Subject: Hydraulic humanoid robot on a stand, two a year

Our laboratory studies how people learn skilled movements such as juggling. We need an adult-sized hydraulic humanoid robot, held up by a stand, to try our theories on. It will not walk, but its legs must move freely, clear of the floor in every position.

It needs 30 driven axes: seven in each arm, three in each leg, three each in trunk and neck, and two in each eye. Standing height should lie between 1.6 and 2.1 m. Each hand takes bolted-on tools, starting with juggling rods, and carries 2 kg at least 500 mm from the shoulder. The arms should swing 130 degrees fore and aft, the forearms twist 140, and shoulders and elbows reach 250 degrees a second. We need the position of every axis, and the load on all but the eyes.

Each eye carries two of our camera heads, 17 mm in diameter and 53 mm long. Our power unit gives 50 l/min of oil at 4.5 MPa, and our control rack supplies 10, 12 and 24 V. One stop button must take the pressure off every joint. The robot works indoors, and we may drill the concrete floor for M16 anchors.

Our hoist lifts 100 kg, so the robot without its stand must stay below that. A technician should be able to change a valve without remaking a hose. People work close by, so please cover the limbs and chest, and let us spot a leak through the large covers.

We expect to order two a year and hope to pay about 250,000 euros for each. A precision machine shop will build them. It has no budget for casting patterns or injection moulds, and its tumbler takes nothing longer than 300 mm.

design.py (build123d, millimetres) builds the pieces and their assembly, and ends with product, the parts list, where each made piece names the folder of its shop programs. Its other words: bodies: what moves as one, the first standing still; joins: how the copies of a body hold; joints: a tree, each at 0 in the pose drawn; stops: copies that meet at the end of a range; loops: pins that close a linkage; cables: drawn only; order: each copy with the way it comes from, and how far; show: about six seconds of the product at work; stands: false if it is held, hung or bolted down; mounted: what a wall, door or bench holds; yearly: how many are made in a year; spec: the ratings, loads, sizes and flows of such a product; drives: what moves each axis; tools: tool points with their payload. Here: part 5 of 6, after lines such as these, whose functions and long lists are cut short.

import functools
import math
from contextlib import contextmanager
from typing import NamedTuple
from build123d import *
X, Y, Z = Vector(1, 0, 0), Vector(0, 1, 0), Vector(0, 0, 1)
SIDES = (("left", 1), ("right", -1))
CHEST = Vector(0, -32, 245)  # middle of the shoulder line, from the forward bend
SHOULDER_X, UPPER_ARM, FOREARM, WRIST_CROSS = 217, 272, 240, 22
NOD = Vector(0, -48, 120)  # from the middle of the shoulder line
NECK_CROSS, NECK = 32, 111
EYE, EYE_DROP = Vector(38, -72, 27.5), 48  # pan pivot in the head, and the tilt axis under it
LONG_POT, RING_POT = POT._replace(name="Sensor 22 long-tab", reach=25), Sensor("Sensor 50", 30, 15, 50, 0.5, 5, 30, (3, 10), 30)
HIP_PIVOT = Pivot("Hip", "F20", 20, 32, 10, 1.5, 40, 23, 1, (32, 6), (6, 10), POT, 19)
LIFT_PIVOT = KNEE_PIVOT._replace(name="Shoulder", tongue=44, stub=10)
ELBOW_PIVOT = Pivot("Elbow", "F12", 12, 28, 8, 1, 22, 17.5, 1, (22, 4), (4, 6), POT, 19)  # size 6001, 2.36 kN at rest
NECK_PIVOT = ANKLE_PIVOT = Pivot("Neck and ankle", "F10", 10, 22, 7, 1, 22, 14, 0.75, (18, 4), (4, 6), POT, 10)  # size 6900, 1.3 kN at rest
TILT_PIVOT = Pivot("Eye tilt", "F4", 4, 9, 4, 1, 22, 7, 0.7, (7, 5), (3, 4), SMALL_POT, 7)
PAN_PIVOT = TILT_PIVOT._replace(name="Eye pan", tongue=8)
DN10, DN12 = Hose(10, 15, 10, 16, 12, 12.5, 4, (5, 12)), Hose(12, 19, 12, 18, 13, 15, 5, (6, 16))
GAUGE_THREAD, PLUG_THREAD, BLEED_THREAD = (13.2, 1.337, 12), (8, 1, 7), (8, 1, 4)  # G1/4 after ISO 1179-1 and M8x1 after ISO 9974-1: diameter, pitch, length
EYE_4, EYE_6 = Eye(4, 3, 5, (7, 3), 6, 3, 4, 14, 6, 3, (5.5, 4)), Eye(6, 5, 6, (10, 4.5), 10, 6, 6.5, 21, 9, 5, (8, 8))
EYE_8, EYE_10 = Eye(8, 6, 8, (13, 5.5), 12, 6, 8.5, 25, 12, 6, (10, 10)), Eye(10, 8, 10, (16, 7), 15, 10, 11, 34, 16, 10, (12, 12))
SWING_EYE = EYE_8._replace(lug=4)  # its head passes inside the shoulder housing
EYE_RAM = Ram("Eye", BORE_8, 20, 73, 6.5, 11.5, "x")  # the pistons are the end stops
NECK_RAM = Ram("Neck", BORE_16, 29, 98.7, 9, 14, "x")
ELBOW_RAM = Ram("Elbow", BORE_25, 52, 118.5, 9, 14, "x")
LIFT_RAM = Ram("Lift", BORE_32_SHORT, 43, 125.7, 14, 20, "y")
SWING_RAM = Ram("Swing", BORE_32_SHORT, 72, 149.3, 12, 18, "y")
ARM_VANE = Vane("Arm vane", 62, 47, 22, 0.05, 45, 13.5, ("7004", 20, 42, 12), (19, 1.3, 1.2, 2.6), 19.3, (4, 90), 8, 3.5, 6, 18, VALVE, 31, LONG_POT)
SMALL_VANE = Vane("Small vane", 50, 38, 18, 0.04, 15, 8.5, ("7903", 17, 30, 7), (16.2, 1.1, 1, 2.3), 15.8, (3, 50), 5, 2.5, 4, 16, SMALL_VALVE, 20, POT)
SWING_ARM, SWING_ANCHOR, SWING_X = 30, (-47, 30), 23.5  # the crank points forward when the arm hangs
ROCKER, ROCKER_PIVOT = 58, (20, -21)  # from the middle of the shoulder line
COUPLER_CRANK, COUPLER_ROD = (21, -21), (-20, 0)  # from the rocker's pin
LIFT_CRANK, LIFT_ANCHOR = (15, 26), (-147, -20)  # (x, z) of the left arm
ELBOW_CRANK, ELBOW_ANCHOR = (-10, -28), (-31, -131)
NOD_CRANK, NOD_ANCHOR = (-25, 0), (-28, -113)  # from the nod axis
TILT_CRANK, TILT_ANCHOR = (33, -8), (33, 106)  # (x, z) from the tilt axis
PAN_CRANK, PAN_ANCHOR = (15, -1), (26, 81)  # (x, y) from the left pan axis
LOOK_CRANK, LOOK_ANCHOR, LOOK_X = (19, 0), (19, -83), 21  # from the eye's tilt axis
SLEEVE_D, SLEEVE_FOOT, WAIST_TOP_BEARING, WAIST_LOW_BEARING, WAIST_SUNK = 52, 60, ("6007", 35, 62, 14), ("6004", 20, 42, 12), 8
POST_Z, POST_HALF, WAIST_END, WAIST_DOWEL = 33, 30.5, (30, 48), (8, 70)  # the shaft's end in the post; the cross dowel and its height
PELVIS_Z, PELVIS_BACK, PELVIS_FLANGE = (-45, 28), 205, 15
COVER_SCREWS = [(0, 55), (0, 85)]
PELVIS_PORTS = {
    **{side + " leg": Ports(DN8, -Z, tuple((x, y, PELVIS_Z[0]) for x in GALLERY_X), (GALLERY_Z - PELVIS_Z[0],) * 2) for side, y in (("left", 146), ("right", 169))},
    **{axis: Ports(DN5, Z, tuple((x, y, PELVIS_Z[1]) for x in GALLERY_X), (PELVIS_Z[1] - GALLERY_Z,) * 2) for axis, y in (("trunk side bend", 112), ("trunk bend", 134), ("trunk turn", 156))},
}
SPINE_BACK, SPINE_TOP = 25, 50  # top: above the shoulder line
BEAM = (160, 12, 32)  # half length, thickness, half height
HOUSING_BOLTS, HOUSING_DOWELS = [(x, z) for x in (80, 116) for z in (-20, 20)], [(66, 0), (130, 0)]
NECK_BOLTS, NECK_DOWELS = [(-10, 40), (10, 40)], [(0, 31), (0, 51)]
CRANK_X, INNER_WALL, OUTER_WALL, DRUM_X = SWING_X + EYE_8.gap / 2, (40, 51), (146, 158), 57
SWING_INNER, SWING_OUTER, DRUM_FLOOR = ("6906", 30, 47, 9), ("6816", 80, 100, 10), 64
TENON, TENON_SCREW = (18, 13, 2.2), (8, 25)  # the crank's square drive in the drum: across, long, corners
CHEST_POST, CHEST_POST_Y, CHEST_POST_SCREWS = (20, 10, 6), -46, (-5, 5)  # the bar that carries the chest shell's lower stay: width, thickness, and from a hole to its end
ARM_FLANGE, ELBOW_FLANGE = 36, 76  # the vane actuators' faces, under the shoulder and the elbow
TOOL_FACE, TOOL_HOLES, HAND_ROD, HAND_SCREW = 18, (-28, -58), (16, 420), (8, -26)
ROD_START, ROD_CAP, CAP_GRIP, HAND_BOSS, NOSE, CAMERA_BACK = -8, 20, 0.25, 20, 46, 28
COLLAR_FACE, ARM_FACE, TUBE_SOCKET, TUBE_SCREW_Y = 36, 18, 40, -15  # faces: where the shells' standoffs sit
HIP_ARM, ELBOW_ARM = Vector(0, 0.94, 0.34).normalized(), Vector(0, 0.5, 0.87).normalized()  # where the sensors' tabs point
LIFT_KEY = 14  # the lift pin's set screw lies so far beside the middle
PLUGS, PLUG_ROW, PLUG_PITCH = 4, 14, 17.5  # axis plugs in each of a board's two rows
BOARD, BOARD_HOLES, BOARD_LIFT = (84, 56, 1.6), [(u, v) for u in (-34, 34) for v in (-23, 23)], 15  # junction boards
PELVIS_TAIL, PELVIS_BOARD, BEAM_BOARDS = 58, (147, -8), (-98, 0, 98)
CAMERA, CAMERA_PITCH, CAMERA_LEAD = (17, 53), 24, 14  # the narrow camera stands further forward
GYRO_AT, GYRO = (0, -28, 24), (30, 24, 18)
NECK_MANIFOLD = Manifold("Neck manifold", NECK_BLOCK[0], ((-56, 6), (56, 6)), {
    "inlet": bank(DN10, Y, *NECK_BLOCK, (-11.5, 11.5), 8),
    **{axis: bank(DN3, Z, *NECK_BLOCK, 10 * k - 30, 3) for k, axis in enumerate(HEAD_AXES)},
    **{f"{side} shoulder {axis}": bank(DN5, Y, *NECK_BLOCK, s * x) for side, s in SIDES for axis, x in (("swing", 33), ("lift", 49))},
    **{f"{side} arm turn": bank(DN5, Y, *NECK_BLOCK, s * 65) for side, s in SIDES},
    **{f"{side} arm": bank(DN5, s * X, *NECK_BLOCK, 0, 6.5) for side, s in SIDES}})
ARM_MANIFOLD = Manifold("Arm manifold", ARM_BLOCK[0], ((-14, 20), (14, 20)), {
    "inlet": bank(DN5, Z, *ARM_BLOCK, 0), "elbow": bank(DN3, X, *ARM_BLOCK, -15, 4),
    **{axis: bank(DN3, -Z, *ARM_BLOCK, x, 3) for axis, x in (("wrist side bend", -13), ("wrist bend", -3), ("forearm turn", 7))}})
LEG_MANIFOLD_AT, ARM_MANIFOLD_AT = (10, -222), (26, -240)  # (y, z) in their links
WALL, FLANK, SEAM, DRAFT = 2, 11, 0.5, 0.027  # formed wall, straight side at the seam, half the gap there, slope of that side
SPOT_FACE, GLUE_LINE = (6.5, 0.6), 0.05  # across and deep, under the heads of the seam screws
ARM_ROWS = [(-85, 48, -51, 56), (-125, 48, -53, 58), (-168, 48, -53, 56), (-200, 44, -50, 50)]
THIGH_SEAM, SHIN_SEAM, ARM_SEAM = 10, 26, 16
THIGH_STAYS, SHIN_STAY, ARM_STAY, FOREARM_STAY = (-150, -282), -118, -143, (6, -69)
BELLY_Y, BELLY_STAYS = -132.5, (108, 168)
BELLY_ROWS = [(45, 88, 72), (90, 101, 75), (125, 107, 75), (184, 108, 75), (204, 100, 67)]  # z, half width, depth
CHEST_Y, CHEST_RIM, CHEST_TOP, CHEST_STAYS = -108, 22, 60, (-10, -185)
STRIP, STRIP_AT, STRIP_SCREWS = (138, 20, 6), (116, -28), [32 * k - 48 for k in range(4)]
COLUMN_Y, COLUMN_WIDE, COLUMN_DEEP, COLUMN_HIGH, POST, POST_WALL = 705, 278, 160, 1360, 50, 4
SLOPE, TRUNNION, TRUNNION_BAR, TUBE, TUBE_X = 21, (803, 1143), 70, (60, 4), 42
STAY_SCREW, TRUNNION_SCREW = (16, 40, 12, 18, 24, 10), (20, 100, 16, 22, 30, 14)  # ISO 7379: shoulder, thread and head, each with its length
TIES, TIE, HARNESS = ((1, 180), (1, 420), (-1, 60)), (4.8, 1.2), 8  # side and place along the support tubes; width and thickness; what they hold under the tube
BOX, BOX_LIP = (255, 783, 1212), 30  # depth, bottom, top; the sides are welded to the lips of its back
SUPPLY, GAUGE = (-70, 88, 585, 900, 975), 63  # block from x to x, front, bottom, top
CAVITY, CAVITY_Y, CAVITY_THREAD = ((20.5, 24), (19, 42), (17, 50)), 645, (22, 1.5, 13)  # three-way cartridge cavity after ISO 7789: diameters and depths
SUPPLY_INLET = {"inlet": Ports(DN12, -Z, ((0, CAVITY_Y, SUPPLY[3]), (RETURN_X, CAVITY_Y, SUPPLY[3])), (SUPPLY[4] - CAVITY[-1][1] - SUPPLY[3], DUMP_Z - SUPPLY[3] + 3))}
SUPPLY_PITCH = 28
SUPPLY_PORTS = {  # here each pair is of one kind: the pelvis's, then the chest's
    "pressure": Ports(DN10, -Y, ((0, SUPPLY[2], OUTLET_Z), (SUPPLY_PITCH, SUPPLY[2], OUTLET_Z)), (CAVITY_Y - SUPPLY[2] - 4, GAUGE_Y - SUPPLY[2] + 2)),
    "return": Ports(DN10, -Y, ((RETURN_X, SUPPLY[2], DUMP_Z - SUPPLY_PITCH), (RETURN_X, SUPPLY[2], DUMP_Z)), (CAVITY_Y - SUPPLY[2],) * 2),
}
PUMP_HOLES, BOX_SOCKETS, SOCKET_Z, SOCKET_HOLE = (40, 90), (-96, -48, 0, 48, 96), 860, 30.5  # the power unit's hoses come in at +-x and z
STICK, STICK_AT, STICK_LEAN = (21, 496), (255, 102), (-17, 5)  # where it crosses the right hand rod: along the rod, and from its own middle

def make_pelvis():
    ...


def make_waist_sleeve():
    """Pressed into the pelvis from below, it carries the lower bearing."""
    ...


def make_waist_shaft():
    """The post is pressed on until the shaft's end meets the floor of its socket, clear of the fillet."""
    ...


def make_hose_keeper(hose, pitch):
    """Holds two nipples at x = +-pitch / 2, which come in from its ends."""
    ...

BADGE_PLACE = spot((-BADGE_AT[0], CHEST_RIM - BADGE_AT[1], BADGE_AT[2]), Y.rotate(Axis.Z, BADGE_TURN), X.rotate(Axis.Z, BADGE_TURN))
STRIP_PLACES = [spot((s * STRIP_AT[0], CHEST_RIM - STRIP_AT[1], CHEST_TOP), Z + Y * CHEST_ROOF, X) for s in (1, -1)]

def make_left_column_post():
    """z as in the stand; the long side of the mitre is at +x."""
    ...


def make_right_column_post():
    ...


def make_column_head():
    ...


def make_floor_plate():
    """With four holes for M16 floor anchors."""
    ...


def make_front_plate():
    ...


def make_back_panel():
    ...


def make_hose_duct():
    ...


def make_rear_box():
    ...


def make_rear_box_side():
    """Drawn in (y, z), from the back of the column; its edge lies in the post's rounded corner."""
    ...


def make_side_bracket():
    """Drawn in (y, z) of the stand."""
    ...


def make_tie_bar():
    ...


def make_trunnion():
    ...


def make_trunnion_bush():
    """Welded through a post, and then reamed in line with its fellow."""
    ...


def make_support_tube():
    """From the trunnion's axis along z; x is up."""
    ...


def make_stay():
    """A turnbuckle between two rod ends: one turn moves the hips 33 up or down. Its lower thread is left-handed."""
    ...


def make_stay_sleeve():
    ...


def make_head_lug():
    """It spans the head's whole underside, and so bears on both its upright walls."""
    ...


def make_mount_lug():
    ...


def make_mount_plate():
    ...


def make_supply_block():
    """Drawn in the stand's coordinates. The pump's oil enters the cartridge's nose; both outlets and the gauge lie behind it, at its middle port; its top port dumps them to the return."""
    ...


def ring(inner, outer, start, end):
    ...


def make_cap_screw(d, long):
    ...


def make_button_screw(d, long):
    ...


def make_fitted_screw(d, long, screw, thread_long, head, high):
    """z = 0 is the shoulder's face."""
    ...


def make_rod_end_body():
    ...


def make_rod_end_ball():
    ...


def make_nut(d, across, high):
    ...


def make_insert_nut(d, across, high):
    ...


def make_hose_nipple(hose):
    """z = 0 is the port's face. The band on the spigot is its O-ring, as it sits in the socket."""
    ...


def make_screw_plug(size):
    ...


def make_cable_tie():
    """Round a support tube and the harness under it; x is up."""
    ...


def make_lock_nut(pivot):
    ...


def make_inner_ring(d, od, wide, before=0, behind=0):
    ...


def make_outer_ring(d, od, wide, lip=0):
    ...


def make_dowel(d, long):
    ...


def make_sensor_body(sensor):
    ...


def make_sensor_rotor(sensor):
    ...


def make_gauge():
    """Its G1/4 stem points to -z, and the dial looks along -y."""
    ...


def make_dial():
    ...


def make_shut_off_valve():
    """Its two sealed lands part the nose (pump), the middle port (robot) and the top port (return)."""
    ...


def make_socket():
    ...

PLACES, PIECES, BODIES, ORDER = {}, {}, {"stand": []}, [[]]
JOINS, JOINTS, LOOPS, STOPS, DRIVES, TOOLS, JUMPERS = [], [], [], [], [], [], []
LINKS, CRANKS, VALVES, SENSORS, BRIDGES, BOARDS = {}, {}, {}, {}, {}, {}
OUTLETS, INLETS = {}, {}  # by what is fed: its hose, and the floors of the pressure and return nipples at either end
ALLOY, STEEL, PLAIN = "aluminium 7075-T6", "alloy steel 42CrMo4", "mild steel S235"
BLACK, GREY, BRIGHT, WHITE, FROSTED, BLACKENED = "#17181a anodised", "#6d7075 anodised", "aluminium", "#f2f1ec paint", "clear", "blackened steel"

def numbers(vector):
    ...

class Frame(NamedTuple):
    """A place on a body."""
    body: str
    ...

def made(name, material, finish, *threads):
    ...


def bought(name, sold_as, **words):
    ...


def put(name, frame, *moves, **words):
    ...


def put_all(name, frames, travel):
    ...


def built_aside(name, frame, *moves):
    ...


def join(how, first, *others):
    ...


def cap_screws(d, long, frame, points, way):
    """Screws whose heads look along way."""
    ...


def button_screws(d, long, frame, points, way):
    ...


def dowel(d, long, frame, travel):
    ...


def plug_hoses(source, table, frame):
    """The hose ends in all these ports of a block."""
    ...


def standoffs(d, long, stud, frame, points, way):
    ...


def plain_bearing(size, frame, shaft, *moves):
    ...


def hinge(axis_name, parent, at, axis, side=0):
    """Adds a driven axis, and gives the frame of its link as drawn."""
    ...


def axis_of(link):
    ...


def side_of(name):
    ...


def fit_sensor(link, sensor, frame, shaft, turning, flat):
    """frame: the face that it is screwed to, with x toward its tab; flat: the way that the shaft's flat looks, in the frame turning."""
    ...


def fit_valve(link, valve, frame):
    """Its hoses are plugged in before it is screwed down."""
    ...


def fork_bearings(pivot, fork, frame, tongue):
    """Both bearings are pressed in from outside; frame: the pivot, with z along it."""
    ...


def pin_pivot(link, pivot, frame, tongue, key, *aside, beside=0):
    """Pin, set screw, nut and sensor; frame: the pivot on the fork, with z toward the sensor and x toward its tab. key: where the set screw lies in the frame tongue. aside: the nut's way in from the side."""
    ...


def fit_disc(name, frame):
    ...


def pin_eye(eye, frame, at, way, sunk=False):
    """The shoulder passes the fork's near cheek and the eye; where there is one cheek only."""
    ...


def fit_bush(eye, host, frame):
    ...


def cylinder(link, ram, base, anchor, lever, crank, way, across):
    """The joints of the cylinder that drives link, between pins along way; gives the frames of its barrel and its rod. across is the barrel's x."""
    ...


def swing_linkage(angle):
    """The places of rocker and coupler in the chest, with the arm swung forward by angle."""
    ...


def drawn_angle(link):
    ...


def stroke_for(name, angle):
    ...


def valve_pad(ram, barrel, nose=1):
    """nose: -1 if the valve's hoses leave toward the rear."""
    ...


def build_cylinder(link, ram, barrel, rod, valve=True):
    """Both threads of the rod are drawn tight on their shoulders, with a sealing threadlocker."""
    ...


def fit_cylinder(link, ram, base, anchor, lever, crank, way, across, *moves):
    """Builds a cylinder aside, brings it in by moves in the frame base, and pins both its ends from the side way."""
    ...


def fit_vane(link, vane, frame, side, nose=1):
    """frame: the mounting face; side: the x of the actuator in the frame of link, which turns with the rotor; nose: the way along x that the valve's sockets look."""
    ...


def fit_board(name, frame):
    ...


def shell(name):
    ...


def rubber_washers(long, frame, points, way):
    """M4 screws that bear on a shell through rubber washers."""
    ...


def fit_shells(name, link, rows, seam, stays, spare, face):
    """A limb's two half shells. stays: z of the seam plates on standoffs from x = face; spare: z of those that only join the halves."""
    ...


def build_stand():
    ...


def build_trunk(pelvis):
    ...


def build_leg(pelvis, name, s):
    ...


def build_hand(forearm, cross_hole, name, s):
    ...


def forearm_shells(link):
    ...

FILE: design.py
def build_elbow(lift, name, s):
    upper = hinge("arm turn", lift, (0, 0, 0), -s * Z, s)
    elbow = hinge("elbow", upper, -Z * UPPER_ARM, -X, s)
    forearm = hinge("forearm turn", elbow, (0, 0, 0), -s * Z, s)
    pivot, anchor, crank = upper.at(-Z * UPPER_ARM, s * X, ELBOW_ARM), (0, *ELBOW_ANCHOR), (0, *ELBOW_CRANK)
    cross_hole = fit_vane(upper, ARM_VANE, lift.at(-Z * ARM_FLANGE, -Z, -X), -X, s)
    with built_aside(name + " upper arm", upper, -Z * 40):
        frame = put(made("Upper arm", STEEL, BLACKENED), upper)
        fork_bearings(ELBOW_PIVOT, frame, pivot, elbow)
    join("press", frame, dowel(ARM_VANE.dowel, 36, cross_hole, 45))
    with built_aside(name + " elbow cylinder", upper, -Y * 60):
        build_cylinder(elbow, ELBOW_RAM, *cylinder(elbow, ELBOW_RAM, upper, anchor, elbow, crank, X, -s * X))
    pin_eye(EYE_6, upper, anchor, X)
    put(made("Elbow link", STEEL, BLACKENED), elbow, Y * 60)
    stub = pin_pivot(elbow, ELBOW_PIVOT, pivot, elbow, Y)
    pin_eye(EYE_6, elbow, crank, X)
    cross_hole = fit_vane(forearm, SMALL_VANE, elbow.at(-Z * ELBOW_FLANGE, -Z, -X), -X, s)
    build_hand(forearm, cross_hole, name, s)
    deep, (y, z) = ARM_MANIFOLD.size[1], ARM_MANIFOLD_AT
    manifold = upper.at((0, y + deep * (s > 0), z), Z, -s * X)
    put(made(ARM_MANIFOLD.name, ALLOY, BLACK), manifold, -Y * s * 40)
    cap_screws(4, 35, upper, [(u, y + deep, z + v) for u, v in ARM_MANIFOLD.screws], Y)
    plug_hoses(name + " arm", ARM_MANIFOLD.ports, manifold)
    fit_shells("Upper-arm", upper, ARM_ROWS, ARM_SEAM, (ARM_STAY,), (), ARM_FACE)
    forearm_shells(elbow)
    fit_disc("Elbow disc", stub)


def build_shoulder(swing, lift, drum, name, s):
    """Gives the place of the lift's valve, which is too high to pass the housing's outer wall."""
    knuckle, pivot = lift.at(side=s * X), swing.at(X * s * SHOULDER_X, -Y, -s * X)
    anchor, crank = (s * (SHOULDER_X + LIFT_ANCHOR[0]), 0, LIFT_ANCHOR[1]), (LIFT_CRANK[0], 0, LIFT_CRANK[1])
    barrel, rod = cylinder(lift, LIFT_RAM, swing, anchor, knuckle, crank, Y, -s * Y)
    with built_aside(name + " lift cylinder", barrel, Z * 190):
        build_cylinder(lift, LIFT_RAM, barrel, rod, valve=False)
    pin_eye(EYE_8, swing, anchor, -s * Y)
    fork_bearings(LIFT_PIVOT, drum, pivot, lift)
    put(made("Shoulder knuckle", STEEL, BLACKENED), knuckle, X * 70)
    pin_pivot(lift, LIFT_PIVOT, pivot, knuckle, X, beside=-s * LIFT_KEY)
    pin_eye(EYE_8, knuckle, crank, Y)
    fit_disc("Knee and shoulder disc", knuckle.at(X * NOSE, X))
    return valve_pad(LIFT_RAM, barrel, -1)


def swing_drive(spine, chest, swing, s):
    """Fits cylinder and rocker to the spine, and gives the frame of the coupler, which comes with the arm."""
    name, anchor, plane = axis_of(swing), (s * SWING_X, *SWING_ANCHOR), chest.at(X * s * SWING_X)
    rocker, coupler = (Frame(f"{name} {part}", plane.place * place) for part, place in zip(("rocker", "coupler"), swing_linkage(drawn_angle(swing))))
    for parent, link in ((chest, rocker), (rocker, coupler)):
        JOINTS.append({"name": link.body, "type": "hinge", "on": parent.body, "moves": link.body, "at": numbers(link.point()), "axis": numbers(chest.way(X))})
    LOOPS.append({"between": [coupler.body, swing.body], "at": numbers(coupler.point((0, *COUPLER_CRANK))), "axis": numbers(chest.way(X))})
    with built_aside(name + " cylinder", chest, Z * 20, X * s * 60):
        build_cylinder(swing, SWING_RAM, *cylinder(swing, SWING_RAM, spine, anchor, coupler, (0, *COUPLER_ROD), X, -X))
    pin_eye(EYE_8, spine, anchor, s * X)
    with built_aside(rocker.body, chest, -Y * 80):
        link = put(made("Swing rocker", STEEL, BLACKENED), rocker)
        for y in (0, ROCKER):
            fit_bush(SWING_EYE, link, rocker.at(Y * y))
    pin_eye(SWING_EYE, plane, (0, *ROCKER_PIVOT), s * X)
    return coupler


def build_arm(spine, chest, name, s):
    """The arm is built into its housing on the bench, and then hung on the beam."""
    swing = hinge("shoulder swing", chest, (0, 0, 0), -X, s)
    lift = hinge("shoulder lift", swing, X * s * SHOULDER_X, -s * Y, s)
    housing, drum, back = chest.at(way=s * Z, side=s * X), swing.at(way=s * X, side=Z), SPINE_BACK - CHEST.Y
    coupler = swing_drive(spine, chest, swing, s)
    with built_aside(name + " shoulder", chest, -Y * 30, X * s * 150):
        case = put(made("Shoulder housing", STEEL, BLACKENED), housing)
        inner = plain_bearing(SWING_INNER, housing.at(X * INNER_WALL[0], X), swing.body, -Z * 12)
        rotor = fit_sensor(swing, RING_POT, housing.at(X * INNER_WALL[1], X, -Y), None, swing, -Y)
        with built_aside(name + " drum", drum, Z * 150):
            core = put(made("Shoulder drum", STEEL, BLACKENED), drum)
            outer = plain_bearing(SWING_OUTER, drum.at(Z * OUTER_WALL[1], -Z).on(chest.body), swing.body, Z * 140)
            valve = build_shoulder(swing, lift, core, name, s)
            build_elbow(lift, name, s)
        fit_valve(lift, LIFT_RAM.bore.valve, valve)  # under the drum, where no swing brings it or its hoses to the housing's wall
        crank = put(made("Swing crank" if s > 0 else "Right swing crank", STEEL, BLACKENED), swing, -X * s * (TENON[1] + 5))
        cap_screws(*TENON_SCREW, swing, [X * s * (CRANK_X + TENON_SCREW[0])], -s * X)
        with built_aside(coupler.body, swing, -Y * 40):
            fit_bush(SWING_EYE, put(made("Swing coupler" if s > 0 else "Right swing coupler", STEEL, BLACKENED), coupler), coupler.at((0, *COUPLER_CRANK)))
        pin_eye(EYE_8, swing, (s * SWING_X, -SWING_ARM, 0), -s * X)
    cap_screws(6, 20, chest, [(s * x, back + BEAM[1], z) for x, z in HOUSING_BOLTS], Y)
    for pin in ((0, 0), COUPLER_ROD):
        pin_eye(SWING_EYE, coupler, (0, *pin), s * X)
    join("press", case, inner[0], outer[0])
    join("press", core, inner[1], outer[1], rotor, crank)

def build_eye(head, frame, name, s):
    pan = hinge("eye pan", head, (s * EYE.X, EYE.Y, EYE.Z), Z, s)
    yoke = pan.at(-Z * EYE_DROP)
    look = hinge("eye tilt", yoke, (0, 0, 0), X, s)
    upright, level, high = head.at((s * EYE.X, EYE.Y, EYE.Z), Z, Y), yoke.at(way=-s * X, side=Z), PAN_PIVOT.half + EYE_4.gap / 2
    fork_bearings(PAN_PIVOT, frame, upright, pan)
    with built_aside(name + " eye yoke", pan, -Y * 40):
        fork_bearings(TILT_PIVOT, put(made(name.capitalize() + " eye yoke", ALLOY, BLACK), yoke), level, look)
        with built_aside(name + " cameras", yoke, Y * 60):
            put(made("Camera holder", ALLOY, BLACK), look.at(way=s * Z, side=s * X))
            for z, view in ((1, "Narrow camera"), (-1, "Wide camera")):
                sold_as = f"colour CCD camera head 17 mm, 12 V, {24 if z > 0 else 100} degree lens"
                put(bought(view, sold_as, finish="#1d1e20 paint" if z > 0 else "stainless steel", grams=25), look.at((0, CAMERA_BACK - (CAMERA_LEAD if z > 0 else 0), z * CAMERA_PITCH / 2), -Y), Z * 50)
                put(bought("Set screw M3x4", "ISO4026 M3x4"), look.at((0, 10, z * (CAMERA_PITCH / 2 + CAMERA[0] / 2 + 4 - 0.01)), z * Z), Z * 7)
        pin_pivot(look, TILT_PIVOT, level, look, -Y)
        fit_cylinder(look, EYE_RAM, yoke, (s * LOOK_X, *LOOK_ANCHOR), look, (s * LOOK_X, *LOOK_CRANK), s * X, s * X, X * s * 30)
    pin_pivot(pan, PAN_PIVOT, upright, pan, -Y, -X * 70)
    fit_cylinder(pan, EYE_RAM, head, (s * (EYE.X + PAN_ANCHOR[0]), EYE.Y + PAN_ANCHOR[1], EYE.Z + high), pan, (s * PAN_CRANK[0], PAN_CRANK[1], high), Z, -Z, Z * 40)


def build_head(chest):
    nod = hinge("neck nod", chest, NOD, X)
    tilt = hinge("neck tilt", nod, Z * NECK_CROSS, Y)
    head = hinge("neck turn", tilt, Z * (NECK + SMALL_VANE.long), Z)
    low, high = chest.at(NOD, X, -Z), tilt.at(way=Y, side=Z)
    with built_aside("neck base", chest, Z * 7, -Y * 20, Z * 120):
        fork_bearings(NECK_PIVOT, put(made("Neck base", ALLOY, BLACK), chest), low, nod)
    cap_screws(6, 30, chest, [(x, y, SPINE_TOP + 18) for x, y in NECK_BOLTS], Z)
    behind = chest.at((0, SPINE_BACK - CHEST.Y, BEAM[2]))
    put(made(NECK_MANIFOLD.name, ALLOY, BLACK), behind, Y * 60)
    cap_screws(5, 45, behind, [(x, y, NECK_MANIFOLD.size[2]) for x, y in NECK_MANIFOLD.screws], Z)
    put(made("Neck cross", ALLOY, BLACK), nod, Z * 50)
    pin_pivot(nod, NECK_PIVOT, low, nod, Y)
    fit_cylinder(nod, NECK_RAM, chest, NOD + Vector(0, *NOD_ANCHOR), nod, (0, *NOD_CRANK), X, X, -Y * 60)
    with built_aside("neck link", tilt, Z * 50):
        fork_bearings(NECK_PIVOT, put(made("Neck link", ALLOY, BLACK), tilt), high, nod)
    pin_pivot(tilt, NECK_PIVOT, high, nod, -X)
    fit_cylinder(tilt, NECK_RAM, tilt, (TILT_ANCHOR[0], 0, TILT_ANCHOR[1]), nod, (TILT_CRANK[0], 0, NECK_CROSS + TILT_CRANK[1]), Y, Y, X * 50)
    cross_hole = fit_vane(head, SMALL_VANE, tilt.at(Z * NECK), X)
    with built_aside("head", head, Z * 160):
        frame = put(made("Head frame", ALLOY, BLACK), head)
        for name, s in SIDES:
            build_eye(head, frame, name, s)
        put(bought("Gyro", "three-axis rate gyro, 12 V", finish="black paint", grams=45), head.at(GYRO_AT), Z * 20)
        cap_screws(3, 8, head.at(GYRO_AT), [(s * (GYRO[0] / 2 + 4), 0, 2) for s in (1, -1)], Z)
    join("press", frame, dowel(SMALL_VANE.dowel, 24, cross_hole, 30))
    plug_hoses("chest", NECK_MANIFOLD.ports, behind)


def plug_supply(floor):
    plug_hoses("supply", SUPPLY_PORTS, floor)
    (hose, pressure), (_, back) = OUTLETS.pop("pressure"), OUTLETS.pop("return")
    OUTLETS.update({load: (hose, ends) for load, ends in zip(("pelvis", "chest"), zip(pressure, back))})


def cover_waist(pelvis, turn):
    plug_hoses("pelvis", PELVIS_PORTS, pelvis)
    put(made("Pelvis cover", "PA12", "black plastic"), pelvis, -Z * 80)
    cap_screws(4, 12, pelvis, [(x, y, PELVIS_Z[0] - 5) for x, y in COVER_SCREWS], -Z)
    standoffs(4, round(-BELLY_Y - WALL - POST_HALF), 0, turn, [(0, -POST_HALF, z) for z in BELLY_STAYS], -Y)
    put(shell("Belly shell"), turn.at(Y * (BELLY_Y + BELLY_ROWS[2][2]), side=-X), Y * 30, -Z * 20)
    rubber_washers(10, turn, [(0, BELLY_Y, z) for z in BELLY_STAYS], -Y)


def cover_chest(chest):
    for x, name in zip(BEAM_BOARDS, ("right arm", "head", "left arm")):
        fit_board(name, chest.at((x, SPINE_BACK - CHEST.Y + BEAM[1], 0), Y, X))
    post = chest.at((0, CHEST_POST_Y - CHEST_POST[1] / 2, SWING_ANCHOR[1] - CHEST.Z))
    put(made("Chest post", ALLOY, BLACK), post, -Y * 40)
    cap_screws(4, 20, post, [(x, -CHEST_POST[1] / 2, 0) for x in CHEST_POST_SCREWS], -Y)
    for z, face in zip(CHEST_STAYS, (NOD.Y + NOD_ANCHOR[0] - 10, CHEST_POST_Y - CHEST_POST[1])):
        standoffs(4, round(face - CHEST_Y - WALL), 0, chest, [(0, face, z)], -Y)
    rim = chest.at(Y * CHEST_RIM, side=-X)
    with built_aside("chest shell", chest, -Y * 120, Z * 40, -Y * 300):
        plate = put(shell("Chest shell"), rim)
        join("glue", plate, put(made("Badge", "acrylic", "black plastic"), Frame(chest.body, rim.place * BADGE_PLACE).at(Z * GLUE_LINE), Z * 10))
        for strip in (Frame(chest.body, rim.place * place) for place in STRIP_PLACES):
            join("glue", plate, put(made("Top strip", "rubber", "#3c3c3e rubber"), strip, Z * 10))
            put_all(bought("Black button screw M4x12", "ISO7380 M4x12", finish=BLACKENED), [strip.at((x, 0, STRIP[2])) for x in STRIP_SCREWS], 14)
            put_all(bought("Thin nut M4", "ISO4035 M4"), [strip.at((x, 0, -WALL), -Z) for x in STRIP_SCREWS], 5)
    button_screws(4, 8, chest, [(0, CHEST_Y, z) for z in CHEST_STAYS], -Y)


def add_devil_stick():
    rod = Frame("right wrist side bend link", PLACES["Hand rod"][1])
    middle = rod.at(-Z * STICK_AT[0]).turned(Z, STICK_LEAN[0]).turned(X, STICK_LEAN[1]).at(((HAND_ROD[0] + STICK[0]) / 2, STICK_AT[1], 0), Y, X)
    with built_aside("devil stick", middle, X * 20, Y * 260):
        stick = put(bought("Devil stick", "juggling devil stick, 500 long", material="beech", finish="#8b8b88 paint", prop=True), middle)
        for s in (1, -1):
            join("glue", stick, put(bought("Tassel", "rubber flower for a devil stick", material="rubber", finish="black rubber", prop=True), middle.at(Z * s * STICK[1] / 2, Z * s, X), Z * 50))


PELVIS = build_stand()
WAIST, SPINE, SHOULDERS = build_trunk(PELVIS)
for side_name, sign in SIDES:
    build_leg(PELVIS, side_name, sign)
cover_waist(PELVIS, WAIST)
for side_name, sign in SIDES:
    build_arm(SPINE, SHOULDERS, side_name, sign)
build_head(SHOULDERS)
plug_supply(LINKS["floor"])
cover_chest(SHOULDERS)
add_devil_stick()


# ================================================================ hoses and leads
# A way is a row of points
# Hoses, by what they feed: the way between the two of a pair, or a list with a way for each
HOSE_WAYS = {
    "pelvis": ("floor", (-12, 500, 921), (18, 442, 892), "pelvis", (58, 406, -63), (88, 371, -5), (77, 333, 24)),
    "chest": ("floor", (90, 429, 898), "pelvis", (118, 326, -86), (142, 263, -106), (163, 201, -108), (172, 165, -84), (171, 130, -3), (164, 101, 39), (136, 59, 86), "trunk turn", (97, 49, 128),
        (63, 60, 181), "chest", (57, 134, -219), (57, 146, -152), (47, 151, -90), (20, 198, -7), (5, 184, 33)),
    "supply": ("floor", (-2, 745, 143), (-10, 748, 266), (-15, 765, 604)),
    "left leg": ("pelvis", (76, 156, -159), (128, 113, -152), "hip", (-14, 59, -54), (-37, 12, -75)),
    "right leg": ("pelvis", (-3, 162, -133), (-62, 133, -139), (-92, 56, -59), "hip", (28, 19, -66)),
    "trunk side bend": ("trunk turn", (31, 39, 140), (31, 1, 167), (42, -35, 153)),
    "trunk bend": ("pelvis", (36, 143, 73), (81, 145, 116), "trunk turn", (123, 93, 146), (90, 57, 222), "trunk side bend", (46, 71, 56)),
    "trunk turn": ("pelvis", (42, 101, 112), (-8, 74, 110)),
    "left hip": [("hip", (-33, 70, -213), (-36, 81, -227), (-37, 80, -245), (-34, 56, -275)), ("hip", (-38, 78, -211), (-30, 90, -225), (-27, 89, -244), (-32, 67, -275))],
    "left knee": ("hip", (-33, 22, -294), (-29, 14, -317), (-27, -9, -328), (-29, -40, -316)),
    "left ankle": ("hip", (-32, 42, -336), "knee", (-46, 62, 23), (-38, 64, -48), (-46, 36, -119), (-36, 0, -228), (-31, 38, -258)),
    "right hip": [("hip", (43, 76, -215), (38, 85, -236)), ("hip", (29, 72, -213), (26, 83, -228), (26, 82, -246), (33, 57, -278))],
    "right knee": ("hip", (30, 26, -305), (27, 5, -334), (29, -34, -329)),
    "right ankle": ("hip", (33, 43, -337), "knee", (43, 73, 21), (34, 60, -46), (44, 37, -118), (36, 2, -230), (27, 38, -258)),
    "left elbow": ("arm turn", (-58, 19, -218)),
    "left wrist side bend": ("arm turn", (7, 40, -317), "elbow", (-5, 61, -11), (-3, 42, -97), "forearm turn", (-19, 18, -164), "wrist bend", (-20, -20, -15), "wrist side bend", (-7, -9, -21)),
    "left wrist bend": ("elbow", (2, 28, -1), (-20, 38, -96), "forearm turn", (-23, 16, -187), (3, 17, -198)),
    "left forearm turn": ("elbow", (-29, 25, 6), (-28, -19, -50), (-28, -22, -72), (-29, -19, -92), (-34, -5, -103), (-34, 19, -98)),
    "right elbow": ("arm turn", (57, 21, -216)),
    "right wrist side bend": ("arm turn", (-28, 40, -306), "elbow", (-26, 49, -3), (-28, 25, -81), "forearm turn", (-23, 9, -189), "wrist bend", (-21, -22, -15)),
    "right wrist bend": ("arm turn", (-18, 13, -307), "elbow", (-19, 44, -84), "forearm turn", (-25, 18, -184), (1, 16, -199)),
    "right forearm turn": ("arm turn", (28, 12, -288), "elbow", (30, -13, -32), (16, -31, -75), (34, -6, -99), (34, 19, -97)),
    "right eye tilt": ("chest", (-17, 131, 138), "neck tilt", (-38, 168, 112), "neck turn", (-56, 17, 54), (-78, -35, 35), (-84, -53, 2)),
    "right eye pan": ("chest", (-8, 120, 187), "neck tilt", (-47, 96, 141), "neck turn", (-66, -35, -23), (-61, -45, 3)),
    "neck nod": ("chest", (24, -33, 90)),
    "neck turn": ("chest", (9, 105, 144), "neck tilt", (59, 82, 82)),
    "neck tilt": ("chest", (15, 91, 136), "neck nod", (23, 94, 49)),
    "left eye pan": ("chest", (13, 112, 150), "neck tilt", (29, 124, 64), "neck turn", (61, 3, -32), (66, -44, -18), (60, -48, 5)),
    "left eye tilt": ("chest", (33, 98, 130), "neck tilt", (32, 158, 83), "neck turn", (50, 43, 41), (80, -33, 44), (79, -57, 2)),
    "left shoulder swing": ("chest", (56, 175, -12), (54, -29, -82)),
    "left shoulder lift": ("chest", (59, 153, 37), (67, 164, 4), (80, 134, -58), (102, 62, -123), (85, 2, -145), (63, -18, -121), "shoulder swing", (47, -5, -87)),
    "right shoulder swing": ("chest", (-44, 175, -17), (-58, -26, -77)),
    "right shoulder lift": ("chest", (-60, 152, 38), (-69, 165, 4), (-85, 135, -59), (-101, 61, -122), (-83, 4, -144), (-59, -20, -116), "shoulder swing", (-47, -4, -78)),
    "left arm turn": ("chest", (76, 159, 34), (97, 175, -27), (105, 143, -138), (134, 76, -149), "shoulder lift", (-64, 37, -82)),
    "right arm turn": ("chest", (-79, 164, 35), (-103, 175, -27), (-109, 144, -141), (-131, 74, -145), "shoulder lift", (63, 41, -83)),
    "left arm": ("chest", (137, 114, 26), (137, 140, -35), (140, 116, -68), (162, 74, -61), "shoulder lift", (-14, 62, -44), (17, 49, -61), "arm turn", (17, 37, -140)),
    "right arm": ("chest", (-144, 116, 29), (-142, 132, -29), (-144, 107, -72), (-164, 59, -64), "shoulder lift", (10, 51, -37), (-17, 46, -57), "arm turn", (-17, 36, -137)),
}
# Harnesses from the sockets; the video harness parts into a lead for each camera and one for the gyro
HARNESS_WAYS = {
    "left tube": ("floor", (-2, 1037, 863), (12, 979, 873), (9, 857, 883), (10, 828, 914), (11, 813, 955), (13, 808, 996), (18, 807, 1032), (35, 795, 1083)),
    "left hip": ("pelvis", (53, 387, -17), (147, 179, -11)),
    "right tube": ("floor", (65, 1053, 870), (18, 845, 883), (20, 801, 1005), (-28, 797, 1083)),
    "right hip": ("pelvis", (-51, 383, -19), (-68, 347, -25), (-111, 283, -25), (-160, 192, -14)),
    "shut-off": ("floor", (47, 1082, 865), (16, 872, 874), (11, 841, 885), (12, 701, 1033), (5, 666, 1061)),
    "right arm": ("floor", (-25, 961, 861), (-8, 890, 872), (0, 821, 900), (36, 701, 984), (57, 625, 991), (72, 549, 983), (86, 473, 968), "pelvis", (100, 401, -20), (112, 333, -54), (127, 261, -93),
        (149, 192, -102), (159, 146, -55), (161, 111, 16), (131, 66, 75), "trunk turn", (84, 62, 128), (54, 84, 198), "trunk side bend", (46, 97, 65), "chest", (34, 149, -173), (10, 171, -129),
        (-11, 177, -102)),
    "head": ("floor", (-12, 953, 863), (1, 878, 872), (2, 806, 899), (9, 751, 950), (34, 699, 992), (64, 627, 997), (82, 554, 983), (94, 481, 969), "pelvis", (107, 410, -15), (122, 344, -47),
        (143, 280, -83), (166, 208, -97), (181, 161, -58), (182, 126, 13), (161, 82, 74), "trunk turn", (115, 55, 127), "trunk side bend", (73, 56, -32), (57, 69, 47), "chest", (42, 126, -190),
        (36, 181, -123)),
    "left arm": ("floor", (-4, 1019, 854), (-3, 860, 868), (-6, 792, 905), (7, 732, 965), (28, 685, 991), (94, 447, 973), "pelvis", (119, 378, -22), (139, 318, -67), (159, 247, -103),
        (182, 180, -91), (191, 147, -16), (174, 117, 47), (136, 70, 102), "trunk turn", (86, 64, 165), "trunk side bend", (67, 73, 21), (73, 91, 97), "chest", (72, 161, -183), (64, 183, -138)),
    "video": ("floor", (12, 962, 862), (8, 881, 860), (-7, 808, 881), (-9, 750, 943), (18, 691, 997), "pelvis", (98, 400, -10), (169, 198, -84), (166, 158, -15), (155, 117, 49),
        "trunk turn", (117, 73, 108), (70, 78, 176), "trunk side bend", (55, 103, 41), "chest", (55, 157, -192), (34, 153, -115), (7, 158, -39), (24, 157, 47), (-2, 128, 112)),
}
VIDEO_WAYS = [
    ("chest", (19, 83, 171), "neck tilt", (35, 52, 96), (32, 2, 127)),
    ("chest", (5, 148, 131), (21, 146, 139), (34, 106, 159), "neck tilt", (39, 18, 118)),
    ("chest", (-13, 116, 119), (-19, 98, 145), "neck tilt", (-35, 35, 112), (-30, -8, 129)),
    ("chest", (-9, 127, 130), "neck tilt", (-38, 85, 61), (-37, 1, 118)),
    ("chest", (25, 133, 137), (14, 96, 180), "neck tilt", (4, 89, 162)),
]
# Looms: board, diameter, way
LOOMS = {
    "left leg": ("left hip", 5, ("pelvis", (93, 147, -50), (97, 171, -104), (99, 137, -134), (96, 95, -83), "hip", (-25, 63, -81), (-5, 37, -159), (18, 42, -208), (23, 40, -345), (22, 48, -373),
        (-25, 39, -402), "knee", (-46, 33, 4), (-35, 50, -92), (-37, 47, -190), (-28, 50, -215))),
    "left arm": ("left arm", 6, ("chest", (152, 104, 0), (163, 153, -56), (161, 122, -87), (180, 68, -41), (184, 47, -52), "arm turn", (-70, 16, -109), (-55, -11, -200), (-55, -21, -253),
        "elbow", (-42, -7, -35), (-17, -33, -67), (-27, -9, -112), "forearm turn", (-24, 7, -132), (-10, 17, -153), (0, 24, -185))),
    "right leg": ("right hip", 5, ("pelvis", (-93, 147, -50), (-95, 178, -109), (-94, 144, -135), (-97, 100, -95), "hip", (13, 43, -146), (-22, 39, -232), (-23, 45, -277), (-22, 48, -372),
        (28, 35, -403), "knee", (63, 56, 5), (22, 63, -89), (29, 46, -116), (35, 42, -174), (28, 50, -215))),
    "right arm": ("right arm", 6, ("chest", (-152, 104, 0), (-158, 135, -52), (-170, 114, -78), (-185, 68, -55), "shoulder lift", (58, 13, -67), "arm turn", (70, -3, -127), (58, -16, -190),
        (34, -13, -241), "elbow", (28, -42, -66), (-32, -15, -102), "forearm turn", (-18, 12, -154), (0, 24, -185))),
    "waist": ("left hip", 5, ("pelvis", (93, 147, 34), (116, 143, 77), (130, 72, 129), (84, 49, 205), "chest", (48, 64, -225))),
    "right eye tilt": ("head", 2.5, ("chest", (-26, 114, 20), (-26, 121, 56), (-28, 111, 105), "neck tilt", (-12, 139, 39), "neck turn", (-32, 24, 49), (-48, -20, 50))),
    "right eye pan": ("head", 2.5, ("chest", (-26, 114, -8), (-23, 121, 33), (-16, 108, 121), (-22, 97, 146), "neck tilt", (-4, 126, 46), "neck turn", (-22, 29, 47), (-32, -10, 48))),
    "neck nod": ("head", 2.5, ("chest", (-9, 114, 20), (-2, 122, 38), (-1, 114, 68), (3, 95, 82), (5, 76, 86), (36, -35, 90))),
    "neck turn": ("head", 2.5, ("chest", (9, 114, -8), (1, 124, 46), (-8, 123, 90), (-3, 115, 167), "neck tilt", (-5, 52, 108))),
    "neck tilt": ("head", 2.5, ("chest", (9, 114, 20), (22, 122, 57), (25, 91, 95), "neck tilt", (22, 36, 45))),
    "left eye pan": ("head", 2.5, ("chest", (26, 114, -8), (26, 122, 32), (24, 117, 83), "neck tilt", (17, 83, 167), "neck turn", (32, -8, 48))),
    "left eye tilt": ("head", 2.5, ("chest", (26, 114, 20), (22, 119, 62), (14, 110, 100), "neck tilt", (29, 100, 136), "neck turn", (33, 18, 50), (48, -20, 50))),
}
# Axis: loom, plug, and for coil, potentiometer and bridge the loom's point at which the lead leaves it, and its way from there
BRANCHES = {
    "left hip": ("left leg", 1, (9,), (5, "hip", (23, 14, -49), "pelvis", (137, -19, -46)), (4, "pelvis", (61, -19, -40), "hip", (-14, 27, -50))),
    "left knee": ("left leg", 2, (7, "hip", (-9, 35, -218), (-20, 27, -224), (-24, -4, -227)), (9, "hip", (32, -10, -453)), (10, "hip", (-28, 0, -436))),
    "left ankle": ("left leg", 3, (14, "knee", (-38, 48, -219), (-43, 44, -206), (-36, 48, -191)), (14, "knee", (8, 31, -254), (24, 15, -410)), (14,)),
    "left shoulder swing": ("left arm", 1, (1, "chest", (125, 85, -70), (70, 10, -170), (42, -49, -218), (27, -63, -208)), (1, "chest", (65, 43, -35)), (1, "chest", (115, 80, -56), (65, 1, -91),
        (32, -44, -89))),
    "left shoulder lift": ("left arm", 5, (1, "chest", (139, 95, -61), (130, 20, -126), (129, -35, -101), "shoulder swing", (123, -2, -65)), (5, "shoulder swing", (182, -14, -21),
        (234, -42, -26)), (1, "chest", (172, 92, 20), (181, 60, 36), "shoulder swing", (199, 19, 44), (205, 4, 43))),
    "left arm turn": ("left arm", 2, (5, "shoulder swing", (222, 33, -19)), (4, "chest", (176, 39, -23), "shoulder lift", (-18, -29, -28)), (6, "arm turn", (-73, -3, -130), (-43, 2, -87),
        (-21, 32, -112))),
    "left elbow": ("left arm", 6, (7, "arm turn", (-30, -13, -140)), (10, "elbow", (11, -17, -43), "arm turn", (16, -17, -308)), (7,)),
    "left forearm turn": ("left arm", 3, (11, "elbow", (-4, 32, -133)), (10,), (12, "forearm turn", (-8, 17, -125))),
    "left wrist bend": ("left arm", 7, (13, "forearm turn", (18, 25, -152)), (14, "forearm turn", (-17, 24, -255)), (14, "forearm turn", (32, 6, -224))),
    "left wrist side bend": ("left arm", 4, (14, "wrist bend", (-20, 7, 0), "wrist side bend", (-18, -7, 0), (-14, -8, -24), (-13, -7, -52), (-11, 0, -74)), (14, "wrist bend", (15, 8, -3)),
        (13, "wrist bend", (-4, 5, -29))),
    "right hip": ("right leg", 5, (7, "hip", (-8, 34, -288), (44, 51, -327)), (4, "pelvis", (-149, -15, -17)), (5, "hip", (12, 54, -153), (6, 99, -81), (15, 93, 26), (0, 109, 43))),
    "right knee": ("right leg", 6, (6, "hip", (23, 25, -241)), (9, "hip", (-21, 23, -434)), (9, "hip", (31, 10, -432), (45, -45, -440))),
    "right ankle": ("right leg", 7, (13,), (14, "knee", (29, 20, -409)), (14, "knee", (21, 48, -345))),
    "right shoulder swing": ("right arm", 4, (1, "chest", (-123, 84, -69), (-68, 9, -168), (-43, -49, -219), (-27, -63, -208)), (1, "chest", (-71, 47, -45)), (1, "chest", (-115, 80, -56),
        (-74, -9, -87), (-30, -42, -89))),
    "right shoulder lift": ("right arm", 8, (1, "chest", (-138, 95, -60), (-130, 20, -125), (-129, -35, -101), "shoulder swing", (-122, -1, -66)), (5, "shoulder lift", (42, 4, -57),
        (25, -24, -34), "shoulder swing", (-235, -34, -24)), (1, "chest", (-170, 96, 22), (-186, 68, 38), "shoulder swing", (-201, 25, 43), (-204, 5, 44))),
    "right arm turn": ("right arm", 3, (5, "shoulder lift", (54, 19, -82), (-1, 39, -41)), (5, "shoulder lift", (17, -30, -37)), (5, "arm turn", (13, 26, -120))),
    "right elbow": ("right arm", 7, (7, "arm turn", (43, -11, -188), (36, -17, -141)), (7, "arm turn", (-17, -22, -262), (-23, -20, -285)), (7,)),
    "right forearm turn": ("right arm", 2, (10, "elbow", (-31, -5, -116)), (8, "elbow", (14, -37, -62), (3, -26, -69)), (11, "forearm turn", (-3, 20, -129))),
    "right wrist bend": ("right arm", 6, (11, "forearm turn", (17, 24, -151)), (12, "forearm turn", (-15, 28, -255)), (12, "forearm turn", (31, 5, -228))),
    "right wrist side bend": ("right arm", 1, (12, "wrist bend", (-22, 8, 1), "wrist side bend", (-18, -8, 1), (-14, -8, -24), (-13, -7, -52), (-11, 1, -74)), (12, "wrist bend", (17, 12, 0)),
        (12, "wrist side bend", (-3, 4, -7))),
    "trunk turn": ("waist", 5, (1,), (1, "pelvis", (81, 121, 28), (85, 68, -45), (29, -38, -88)), (1, "pelvis", (-38, 47, 34), (-57, 35, 42))),
    "trunk side bend": ("waist", 6, (4, "trunk turn", (85, 9, 150), (79, -39, 72)), (4, "trunk turn", (33, 35, 236)), (4,)),
    "trunk bend": ("waist", 7, (5, "chest", (49, 73, -84)), (5, "chest", (44, 42, -265)), (5,)),
    "right eye tilt": ("right eye tilt", 1, (6, "neck turn", (-48, -28, 33), "eye pan", (-39, 32, -123)), (6, "neck turn", (-26, -53, -46))),
    "right eye pan": ("right eye pan", 5, (7, "neck turn", (-60, 5, 17)), (7, "neck turn", (-26, -87, 53))),
    "neck nod": ("neck nod", 2, (6, "chest", (34, -65, 17)), (6, "chest", (48, -31, 134)), (6, "chest", (27, -54, 88))),
    "neck turn": ("neck turn", 7, (5, "neck tilt", (-5, 40, 125)), (5, "neck tilt", (-29, 2, 115), (-16, -27, 112), (-3, -24, 106)), (5, "neck tilt", (-2, 25, 152))),
    "neck tilt": ("neck tilt", 3, (4, "neck tilt", (20, 34, 54), (20, 39, 95)), (4, "neck tilt", (13, 30, -20)), (4, "neck tilt", (29, 27, 47))),
    "left eye pan": ("left eye pan", 8, (5, "neck turn", (60, 5, 17)), (5, "neck turn", (32, -87, 57))),
    "left eye tilt": ("left eye tilt", 4, (6, "neck turn", (48, -29, 31), "eye pan", (40, 33, -123)), (6, "neck turn", (24, -53, -45))),
}
CABLES, PLUG_CLEAR, CORE, JUMPER = [], 13, 1.6, 0.8  # leads pass so high over a board; the lead to one coil, potentiometer or bridge, and between half bridges
HOSE, LEAD, PALE = "black rubber", "#2a2a2c rubber", "#d9d9d4 plastic"


def stop_at(frame, point=(0, 0, 0), way=None):
    return [frame.body, numbers(frame.point(point)), *([numbers(frame.way(way))] if way else [])]


def along(way, side=""):
    """The frames of a way's points."""
    frames = []
    for item in way:
        if isinstance(item, str):
            link = LINKS.get(f"{side} {item}", LINKS.get(item))
        else:
            frames.append(link.at(item))
    return frames


def cable(d, finish, *through):
    CABLES.append({"d": d, "finish": finish, "through": [stop_at(stop) if isinstance(stop, Frame) else stop for stop in through]})


def beside(points, first, last, into):
    """Directions across a way at its inner points, which twist evenly from first to last; into: the way's direction at its end."""
    runs, across, found = [(c - a).normalized() for a, c in zip(points, points[2:])], first, []
    for run in [*runs, into]:
        across = (across - run * across.dot(run)).normalized()
        found.append(across)
    twist = math.degrees(math.atan2(across.cross(last).dot(into), across.dot(last)))
    return [v.rotate(Axis((0, 0, 0), run), twist * k / len(found)) for k, (v, run) in enumerate(zip(found, runs), 1)]


def lay_hoses(load):
    """Pressure and return, from nipple to nipple."""
    (hose, starts), (_, ends), way = OUTLETS[load], INLETS[load], HOSE_WAYS[load]
    if isinstance(way, list):
        rows = [along(own, side_of(load)) for own in way]
    else:
        frames, (a, b), (c, d) = along(way, side_of(load)), *([frame.point(Z * hose.d) for frame in pair] for pair in (starts, ends))
        across = beside([(a + b) / 2, *(frame.point() for frame in frames), (c + d) / 2], (a - b).normalized(), (c - d).normalized(), ends[0].way(-Z))
        rows = [[Frame(frame.body, Pos(v * s * hose.d / 2) * frame.place) for frame, v in zip(frames, across)] for s in (1, -1)]
    for start, row, end in zip(starts, rows, ends):
        cable(hose.d, HOSE, stop_at(start, way=Z), stop_at(start, Z * hose.d, Z), *row, stop_at(end, Z * hose.d, -Z), stop_at(end, way=-Z))


def socket(k):
    return stop_at(LINKS["floor"], (BOX_SOCKETS[k], COLUMN_Y + COLUMN_DEEP + BOX[0] - 22, SOCKET_Z), -Y)


def header(board):
    return stop_at(BOARDS[board], Z * BOARD[2], -Z)


def shut_off_coil():
    return stop_at(LINKS["floor"], (0, CAVITY_Y, SUPPLY[4] + 62), -Z)


def tied(s):
    """Where a harness begins and ends to lie under a support tube."""
    places = [place for _, place in TIES]
    return [stop_at(LINKS["slope"], (s * TUBE_X, -place, -(TUBE[0] + HARNESS + 1) / 2), -Y) for place in (min(places), max(places))]


def from_plug(board, number, toward):
    """A lead's first two stops: its plug on the board, and the start of its bend toward a loom."""
    row, k = divmod(number - 1, PLUGS)
    at, frame = Vector((k - (PLUGS - 1) / 2) * PLUG_PITCH, PLUG_ROW * (2 * row - 1), BOARD[2]), BOARDS[board]
    run = (frame.place.inverse() * toward.place).position - at
    return stop_at(frame, at, Z), stop_at(frame, at + Vector(run.X, run.Y) / 5 + Z * PLUG_CLEAR)


def terminals(axis):
    """The valve's coil, the potentiometer, and the gauge bridge if there is one."""
    (pad, valve), (seat, sensor) = VALVES[axis], SENSORS[axis]
    return [stop_at(pad, (0, valve.nose - 0.76 * valve.wide - 0.5, valve.top - valve.wide / 8), Y), stop_at(seat, (-sensor.d / 2, 0, sensor.lift + sensor.thick / 2), X),
            *([stop_at(BRIDGES[axis], way=-Z)] if axis in BRIDGES else [])]


def head_terminals():
    """The backs of the four cameras, and the gyro."""
    cameras = [stop_at(LINKS[side + " eye tilt"], (0, CAMERA_BACK - CAMERA_LEAD * (z > 0), z * CAMERA_PITCH / 2), -Y) for side, _ in SIDES for z in (1, -1)]
    return [*cameras, stop_at(LINKS["neck turn"], Vector(GYRO_AT) + Z * GYRO[2], -Z)]


def lay_jumper(rod, bore):
    """Joins the two half bridges of a load link, round the rod at its foot."""
    eye, clear = bore.eye, JUMPER / 2 + 0.15
    flank, side, low = eye.base / 2 + clear, bore.rod / 2 + clear, -eye.long - clear
    ends = [stop_at(rod, (0, s * flank, eye.gauge_at - eye.gauge[0] / 2), -s * Z) for s in (1, -1)]
    cable(JUMPER, LEAD, ends[0], *(rod.at(p) for p in ((side / 3, flank, low + 0.3), (side, side / 3, low), (side, -side / 3, low), (side / 3, -flank, low + 0.3))), ends[1])


def lay_cables():
    for load in HOSE_WAYS:
        lay_hoses(load)
    for k, board in enumerate(("right arm", "head", "left arm")):
        cable(HARNESS, "#6a6a6c rubber" if board == "head" else LEAD, socket(k), *along(HARNESS_WAYS[board]), header(board))
    for side, s in SIDES:
        cable(HARNESS, LEAD, socket(3), *along(HARNESS_WAYS[side + " tube"]), *tied(s), *along(HARNESS_WAYS[side + " hip"]), header(side + " hip"))
    cable(5, LEAD, socket(3), *along(HARNESS_WAYS["shut-off"]), shut_off_coil())
    video = along(HARNESS_WAYS["video"])
    cable(HARNESS, LEAD, socket(4), *video)
    for way, end in zip(VIDEO_WAYS, head_terminals()):
        cable(3, LEAD, socket(4), *video, *along(way), end)
    for rod, bore in JUMPERS:
        lay_jumper(rod, bore)
    looms = {name: along(way, side_of(name)) for name, (_, _, way) in LOOMS.items()}
    for name, (_, d, _) in LOOMS.items():
        cable(d, PALE if "eye" in name else LEAD, *looms[name])
    for axis, (name, plug, *branches) in BRANCHES.items():
        for (count, *way), end in zip(branches, terminals(axis)):
            cable(CORE, PALE if "eye" in axis else LEAD, *from_plug(LOOMS[name][0], plug, looms[name][0]), *looms[name][:count], *along(way, side_of(axis)), end)


lay_cables()


def both(**angles):
    return {f"{side} {name.replace('_', ' ')}": angle for name, angle in angles.items() for side, _ in SIDES}


SHOW = [
    ({**both(arm_turn=-28, elbow=-12, shoulder_lift=14, eye_pan=-18, eye_tilt=10), "trunk turn": -14, "neck turn": -25, "left hip": 28, "left knee": 22, "left ankle": -15, "right hip": -14}, 1.3),
    ({**both(shoulder_swing=32, elbow=8, wrist_side_bend=12, eye_tilt=-20, eye_pan=0), "right forearm turn": 40, "left forearm turn": -30, "left wrist bend": -20, "right wrist bend": 18,
      "neck nod": -38, "neck tilt": 14, "trunk bend": -12, "trunk side bend": 9, "right knee": 18, "right ankle": 12}, 1.3),
    ({**both(shoulder_swing=12, elbow=-32, shoulder_lift=26, wrist_side_bend=-8, eye_pan=20, eye_tilt=12), "right forearm turn": -35, "left forearm turn": 30, "trunk turn": 22, "trunk side bend": -7, "trunk bend": 4,
      "neck turn": 36, "neck nod": -10, "neck tilt": 0, "left hip": -12, "left knee": -18, "left ankle": 10, "right hip": 22, "right knee": 35, "right ankle": -12}, 1.8),
]
SHOW.append(({axis: 0 for axis in VALVES}, 1.6))


def command(count):
    angles = {axis: angle for move, _ in [SHOW[-1], *SHOW[:count]] for axis, angle in move.items()}
    return dict((name + " stroke", round(stroke_for(name, angle), 2) + 0) if name in CRANKS else (name, angle) for name, angle in angles.items())


def copies(name, part):
    return [place * part for place in PLACES[name]]


if __name__ == "__main__":
    assembly = Compound(children=[
        *copies("Floor plate", make_floor_plate()),  # Floor plate
        *copies("Left column post", make_left_column_post()),  # Left column post
        *copies("Right column post", make_right_column_post()),  # Right column post
        *copies("Front plate", make_front_plate()),  # Front plate
        *copies("Column head", make_column_head()),  # Column head
        *copies("Head lug", make_head_lug()),  # Head lug

        *copies("Back panel", make_back_panel()),  # Back panel
        *copies("Rear box side", make_rear_box_side()),  # Rear box side
        *copies("Rear box", make_rear_box()),  # Rear box
        *copies("Button screw M6x10", make_button_screw(6, 10)),  # Button screw M6x10
        *copies("Trunnion bush", make_trunnion_bush()),  # Trunnion bush
        *copies("Supply block", make_supply_block()),  # Supply block
        *copies("Gauge", make_gauge()),  # Gauge
        *copies("Gauge dial", make_dial()),  # Gauge dial
        *copies("Shut-off valve", make_shut_off_valve()),  # Shut-off valve
        *copies("Screw plug", make_screw_plug(PLUG_THREAD)),  # Screw plug
        *copies("Hose keeper 12x36", make_hose_keeper(DN12, SUPPLY_INLET["inlet"].pitch)),  # Hose keeper 12x36
        *copies("Hose nipple DN12", make_hose_nipple(DN12)),  # Hose nipple DN12
        *copies("Cap screw M6x16", make_cap_screw(6, 16)),  # Cap screw M6x16
        *copies("Cap screw M8x70", make_cap_screw(8, 70)),  # Cap screw M8x70
        *copies("Hose duct", make_hose_duct()),  # Hose duct
        *copies("Trunnion", make_trunnion()),  # Trunnion
        *copies("Support tube", make_support_tube()),  # Support tube
        *copies("Mount plate", make_mount_plate()),  # Mount plate
        *copies("Mount lug", make_mount_lug()),  # Mount lug
        *copies("Side bracket", make_side_bracket()),  # Side bracket
        *copies("Washer M20", ring(21, 37, 0, 3)),  # Washer M20
        *copies("Shoulder screw 20x100", make_fitted_screw(*TRUNNION_SCREW)),  # Shoulder screw 20x100
        *copies("Wide washer M12", ring(13, 37, 0, 3)),  # Wide washer M12
        *copies("Cap screw M12x30", make_cap_screw(12, 30)),  # Cap screw M12x30
        *copies("Nut M12", make_nut(12, 18, 10.8)),  # Nut M12
        *copies("Tie bar", make_tie_bar()),  # Tie bar
        *copies("Washer M12", ring(13, 24, 0, 2.5)),  # Washer M12
        *copies("Stay", make_stay()),  # Stay
        *copies("Stay sleeve", make_stay_sleeve()),  # Stay sleeve
        *copies("Left-hand rod end", make_rod_end_body()),  # Left-hand rod end
        *copies("Left-hand rod end ball", make_rod_end_ball()),  # Left-hand rod end ball
        *copies("Left-hand lock nut", make_nut(16, 24, 8)),  # Left-hand lock nut
        *copies("Right-hand rod end", make_rod_end_body()),  # Right-hand rod end
        *copies("Right-hand rod end ball", make_rod_end_ball()),  # Right-hand rod end ball
        *copies("Right-hand lock nut", make_nut(16, 24, 8)),  # Right-hand lock nut
        *copies("Shoulder screw 16x40", make_fitted_screw(*STAY_SCREW)),  # Shoulder screw 16x40
        *copies("Insert nut M12", make_insert_nut(12, 18, 14.4)),  # Insert nut M12
        *copies("Socket", make_socket()),  # Socket
        *copies("Socket nut", make_nut(30, 36, 5)),  # Socket nut
        *copies("Cable tie", make_cable_tie()),  # Cable tie
        *copies("Pelvis", make_pelvis()),  # Pelvis
        *copies("Waist sleeve", make_waist_sleeve()),  # Waist sleeve
        *copies("Bearing 6007 outer ring", make_outer_ring(*WAIST_TOP_BEARING[1:])),  # Bearing 6007 outer ring
        *copies("Bearing 6007 inner ring", make_inner_ring(*WAIST_TOP_BEARING[1:])),  # Bearing 6007 inner ring
        *copies("Waist shaft", make_waist_shaft()),  # Waist shaft
        *copies("Bearing 6004 outer ring", make_outer_ring(*WAIST_LOW_BEARING[1:])),  # Bearing 6004 outer ring
        *copies("Bearing 6004 inner ring", make_inner_ring(*WAIST_LOW_BEARING[1:])),  # Bearing 6004 inner ring
        *copies("Lock nut M20", make_lock_nut(HIP_PIVOT)),  # Lock nut M20
        *copies("Sensor 22 long-tab case", make_sensor_body(LONG_POT)),  # Sensor 22 long-tab case
        *copies("Sensor 22 long-tab rotor", make_sensor_rotor(LONG_POT)),  # Sensor 22 long-tab rotor
        *copies("Button screw M3x10", make_button_screw(3, 10)),  # Button screw M3x10
        *copies("Dowel 8x30", make_dowel(8, 30)),  # Dowel 8x30
        *copies("Hose keeper 10x28", make_hose_keeper(DN10, SUPPLY_PITCH)),  # Hose keeper 10x28
